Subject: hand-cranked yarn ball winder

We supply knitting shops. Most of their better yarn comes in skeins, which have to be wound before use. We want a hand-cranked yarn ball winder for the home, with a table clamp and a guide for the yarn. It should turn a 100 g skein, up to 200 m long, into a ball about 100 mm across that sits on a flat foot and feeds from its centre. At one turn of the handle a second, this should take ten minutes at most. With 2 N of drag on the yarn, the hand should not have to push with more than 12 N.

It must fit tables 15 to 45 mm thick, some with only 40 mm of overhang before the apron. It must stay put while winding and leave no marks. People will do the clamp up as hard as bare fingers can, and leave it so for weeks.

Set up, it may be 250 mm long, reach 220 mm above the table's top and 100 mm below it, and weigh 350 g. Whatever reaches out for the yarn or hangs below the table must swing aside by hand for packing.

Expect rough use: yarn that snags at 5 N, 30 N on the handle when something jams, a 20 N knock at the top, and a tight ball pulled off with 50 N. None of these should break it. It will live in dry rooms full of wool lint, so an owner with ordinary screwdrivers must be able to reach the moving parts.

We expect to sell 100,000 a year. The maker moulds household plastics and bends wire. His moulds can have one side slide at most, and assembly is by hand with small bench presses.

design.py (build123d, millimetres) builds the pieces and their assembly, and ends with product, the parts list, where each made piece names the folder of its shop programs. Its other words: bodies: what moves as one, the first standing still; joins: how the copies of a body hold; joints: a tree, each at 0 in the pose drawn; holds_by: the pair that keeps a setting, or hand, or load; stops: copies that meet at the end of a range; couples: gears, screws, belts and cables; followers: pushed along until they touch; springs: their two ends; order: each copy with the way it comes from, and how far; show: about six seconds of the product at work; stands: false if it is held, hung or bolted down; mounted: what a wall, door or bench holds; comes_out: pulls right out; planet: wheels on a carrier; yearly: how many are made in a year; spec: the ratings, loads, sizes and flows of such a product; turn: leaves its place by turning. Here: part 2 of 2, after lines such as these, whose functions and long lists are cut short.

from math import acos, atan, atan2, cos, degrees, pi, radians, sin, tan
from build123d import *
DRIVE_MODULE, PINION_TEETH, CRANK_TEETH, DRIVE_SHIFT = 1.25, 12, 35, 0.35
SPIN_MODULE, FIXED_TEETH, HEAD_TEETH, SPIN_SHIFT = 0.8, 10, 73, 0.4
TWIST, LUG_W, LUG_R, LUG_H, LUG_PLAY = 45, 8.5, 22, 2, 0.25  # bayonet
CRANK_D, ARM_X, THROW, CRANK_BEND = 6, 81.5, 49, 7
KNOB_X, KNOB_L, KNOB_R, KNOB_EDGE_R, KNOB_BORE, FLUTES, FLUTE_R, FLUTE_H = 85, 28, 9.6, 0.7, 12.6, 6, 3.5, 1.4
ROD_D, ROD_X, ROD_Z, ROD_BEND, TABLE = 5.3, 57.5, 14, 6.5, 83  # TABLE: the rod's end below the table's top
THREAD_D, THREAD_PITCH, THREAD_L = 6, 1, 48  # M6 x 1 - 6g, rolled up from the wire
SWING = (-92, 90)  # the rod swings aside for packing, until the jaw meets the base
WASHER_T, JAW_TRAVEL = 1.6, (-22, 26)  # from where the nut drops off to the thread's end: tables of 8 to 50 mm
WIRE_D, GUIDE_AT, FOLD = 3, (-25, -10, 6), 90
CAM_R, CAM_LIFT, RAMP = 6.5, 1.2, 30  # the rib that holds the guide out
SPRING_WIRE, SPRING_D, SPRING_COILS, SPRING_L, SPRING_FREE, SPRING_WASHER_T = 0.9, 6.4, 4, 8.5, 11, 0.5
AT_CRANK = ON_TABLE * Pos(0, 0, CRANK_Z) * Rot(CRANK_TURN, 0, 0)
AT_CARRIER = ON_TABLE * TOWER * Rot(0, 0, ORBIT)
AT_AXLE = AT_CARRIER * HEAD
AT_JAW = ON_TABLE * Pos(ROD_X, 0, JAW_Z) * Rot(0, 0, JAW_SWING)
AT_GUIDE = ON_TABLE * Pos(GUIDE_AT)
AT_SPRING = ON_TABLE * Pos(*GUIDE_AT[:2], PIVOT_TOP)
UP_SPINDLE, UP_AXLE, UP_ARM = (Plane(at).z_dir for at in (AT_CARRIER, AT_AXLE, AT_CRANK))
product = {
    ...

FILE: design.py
    "joints": [
        {"name": "crank", "type": "hinge", "on": "frame", "moves": "crank", "at": AT_CRANK.position, "axis": [1, 0, 0], "holds_by": "hand"},
        {"name": "knob", "type": "hinge", "on": "crank", "moves": "knob", "at": (AT_CRANK * Pos(KNOB_X, 0, -THROW)).position, "axis": [1, 0, 0]},
        {"name": "orbit", "type": "hinge", "on": "frame", "moves": "carrier", "at": AT_CARRIER.position, "axis": UP_SPINDLE},
        {"name": "spin", "type": "hinge", "on": "carrier", "moves": "platter", "at": AT_AXLE.position, "axis": UP_AXLE},
        # the slide is the lift over the rib; a finger can push the guide a little further, until the spring is solid
        {"name": "fold", "type": "turn-slide", "on": "frame", "moves": "guide", "at": AT_GUIDE.position, "axis": [0, 0, -1],
         "range": {"turn": [-FOLD, 0], "slide": [0, CAM_LIFT]}, "holds_by": ["Yarn guide-1", "Base-1"]},
        # the range holds for the jaw where it stands; at other heights and angles it meets the housing elsewhere
        {"name": "swing", "type": "hinge", "on": "frame", "moves": "rod", "at": [ROD_X, 0, TABLE + ROD_Z], "axis": [1, 0, 0], "range": SWING, "holds_by": "hand"},
        {"name": "wing nut", "type": "screw", "on": "rod", "moves": "nut", "at": AT_JAW.position, "axis": [0, 0, 1], "pitch": THREAD_PITCH,
         "range": [360 * mm / THREAD_PITCH for mm in JAW_TRAVEL], "comes_out": True},
        # once the nut is off, the jaw slides right off the rod
        {"name": "jaw", "type": "turn-slide", "on": "rod", "moves": "jaw", "at": AT_JAW.position, "axis": [0, 0, 1], "range": JAW_TRAVEL},
    ],
    "stops": [{"joint": "fold.turn", "at": at, "between": ["Yarn guide-1", stop]} for at, stop in ((0, "Base-1"), (-FOLD, "Screw-5"))]
    + [{"joint": "swing", "at": at, "between": ["Jaw-1", "Base-1"]} for at in SWING],
    "couples": [
        {"follows": "orbit", "drive": "crank", "ratio": CRANK_TEETH / PINION_TEETH, "between": ["Drive pinion-1", "Crank gear-1"]},
        {"follows": "spin", "drive": "orbit", "ratio": FIXED_TEETH / HEAD_TEETH, "between": ["Head gear-1", "Fixed pinion-1"], "planet": True},
    ],
    "followers": [{"joint": "jaw.slide", "between": ["Washer-1", "Wing nut-1"], "toward": -1},
                  {"joint": "fold.slide", "between": ["Yarn guide-1", "Base-1"], "toward": -1}],
    "springs": [{"copy": "Guide spring-1", "from": ["frame", AT_SPRING.position], "to": ["guide", (AT_SPRING * Pos(0, 0, SPRING_L)).position]}],
    "order": [  # teeth and bearings are greased as they go in
        {"put": ["Base-1"]},
        {"put": ["Spindle-1"], "from": -UP_SPINDLE, "travel": 75},
        {"put": ["Drive pinion-1"], "from": UP_SPINDLE, "travel": 70},
        {"put": ["Clamp rod-1"], "from": [1, 0, 0], "travel": 60},
        {"put": ["Pin-2"], "from": [0, 0, 1], "travel": 40},
        {"put": ["Yarn guide-1"], "from": [0, 0, -1], "travel": 55},
        *[{"put": [name], "from": [0, 0, 1], "travel": 25} for name in ("Guide spring-1", "Guide washer-1", "Guide ring-1")],
        {"put": ["Crank gear-1"], "from": [0, 0, 1], "travel": 65},
        {"group": "crank", "steps": [{"put": ["Crank-1"]}, *[{"put": [name], "from": [1, 0, 0], "travel": 30} for name in ("Knob-1", "Push nut-1")]]},
        {"put": ["@crank"], "from": [1, 0, 0], "travel": 70},
        {"put": ["Pin-1"], "from": UP_ARM, "travel": 30},  # pressed in with the hole turned level, where punch and anvil reach over the rim
        {"put": ["Cover-1"], "from": [0, 0, 1], "travel": 60},
        {"put": [f"Screw-{n}" for n in range(1, 6)], "from": [0, 0, -1], "travel": 60},
        {"group": "head", "steps": [
            {"put": ["Carrier-1"]},
            {"put": ["Axle-1"], "from": -UP_AXLE, "travel": 40},
            {"put": ["Head gear-1"], "from": UP_AXLE, "travel": 45},
            # the pinion slides into mesh from the side, and drops into its recess
            {"put": ["Fixed pinion-1"], "path": [UP_SPINDLE * 0.8, Plane(AT_CARRIER).y_dir * -6, UP_SPINDLE * 70]}]},
        {"put": ["@head"], "from": UP_SPINDLE, "travel": 55},  # by hand: turning the carrier finds the lower hexagon, turning the gear the upper one
        {"put": ["Pinion screw-1"], "from": UP_SPINDLE, "travel": 60},
        *[{"put": [name], "from": UP_AXLE, "travel": 35} for name in ("Platter-1", "Axle washer-1", "Axle screw-1")],
        {"put": ["Foot-1", "Foot-2", "Foot-3", "Foot-4"], "from": [0, 0, -1], "travel": 10},
        {"group": "jaw", "steps": [{"put": ["Jaw-1"]}, {"put": ["Pad-1"], "from": [0, 0, 1], "travel": 15}]},
        *[{"put": [name], "from": [0, 0, -1], "travel": 65} for name in ("@jaw", "Washer-1", "Wing nut-1")],
        {"put": ["Bobbin-1"], "turn": {"at": AT_AXLE.position, "axis": UP_AXLE, "angle": -TWIST}, "from": UP_AXLE, "travel": 20},
    ],
    "show": [
        {"move": {"wing nut": 1800}, "seconds": 1},
        {"move": {"crank": -1080}, "seconds": 5, "steady": True},
    ],
    "spec": {"size": [216, None, 279], "mates": [["Clamp rod-1", "M6"]],
             "work": [{"drive": "crank", "by": "hand", "out": "orbit", "travel": 1050, "newtons": 100}],
             "loads": [{"joint": "crank", "newtons": 30}, {"on": "Yarn guide-1", "newtons": 5, "way": [1, 0, 0]},
                       {"on": "Bobbin-1", "newtons": 20, "way": [-1, 0, 0]}, {"on": "Bobbin-1", "newtons": 50, "way": UP_AXLE},  # a knock, and a tight ball pulled off
                       {"on": "Pad-1", "newtons": 330, "way": [0, 0, -1]}]},
    "stands": False,
    "mounted": ["Base-1"],  # nothing is screwed down: the table is clamped between the feet and the pad
}
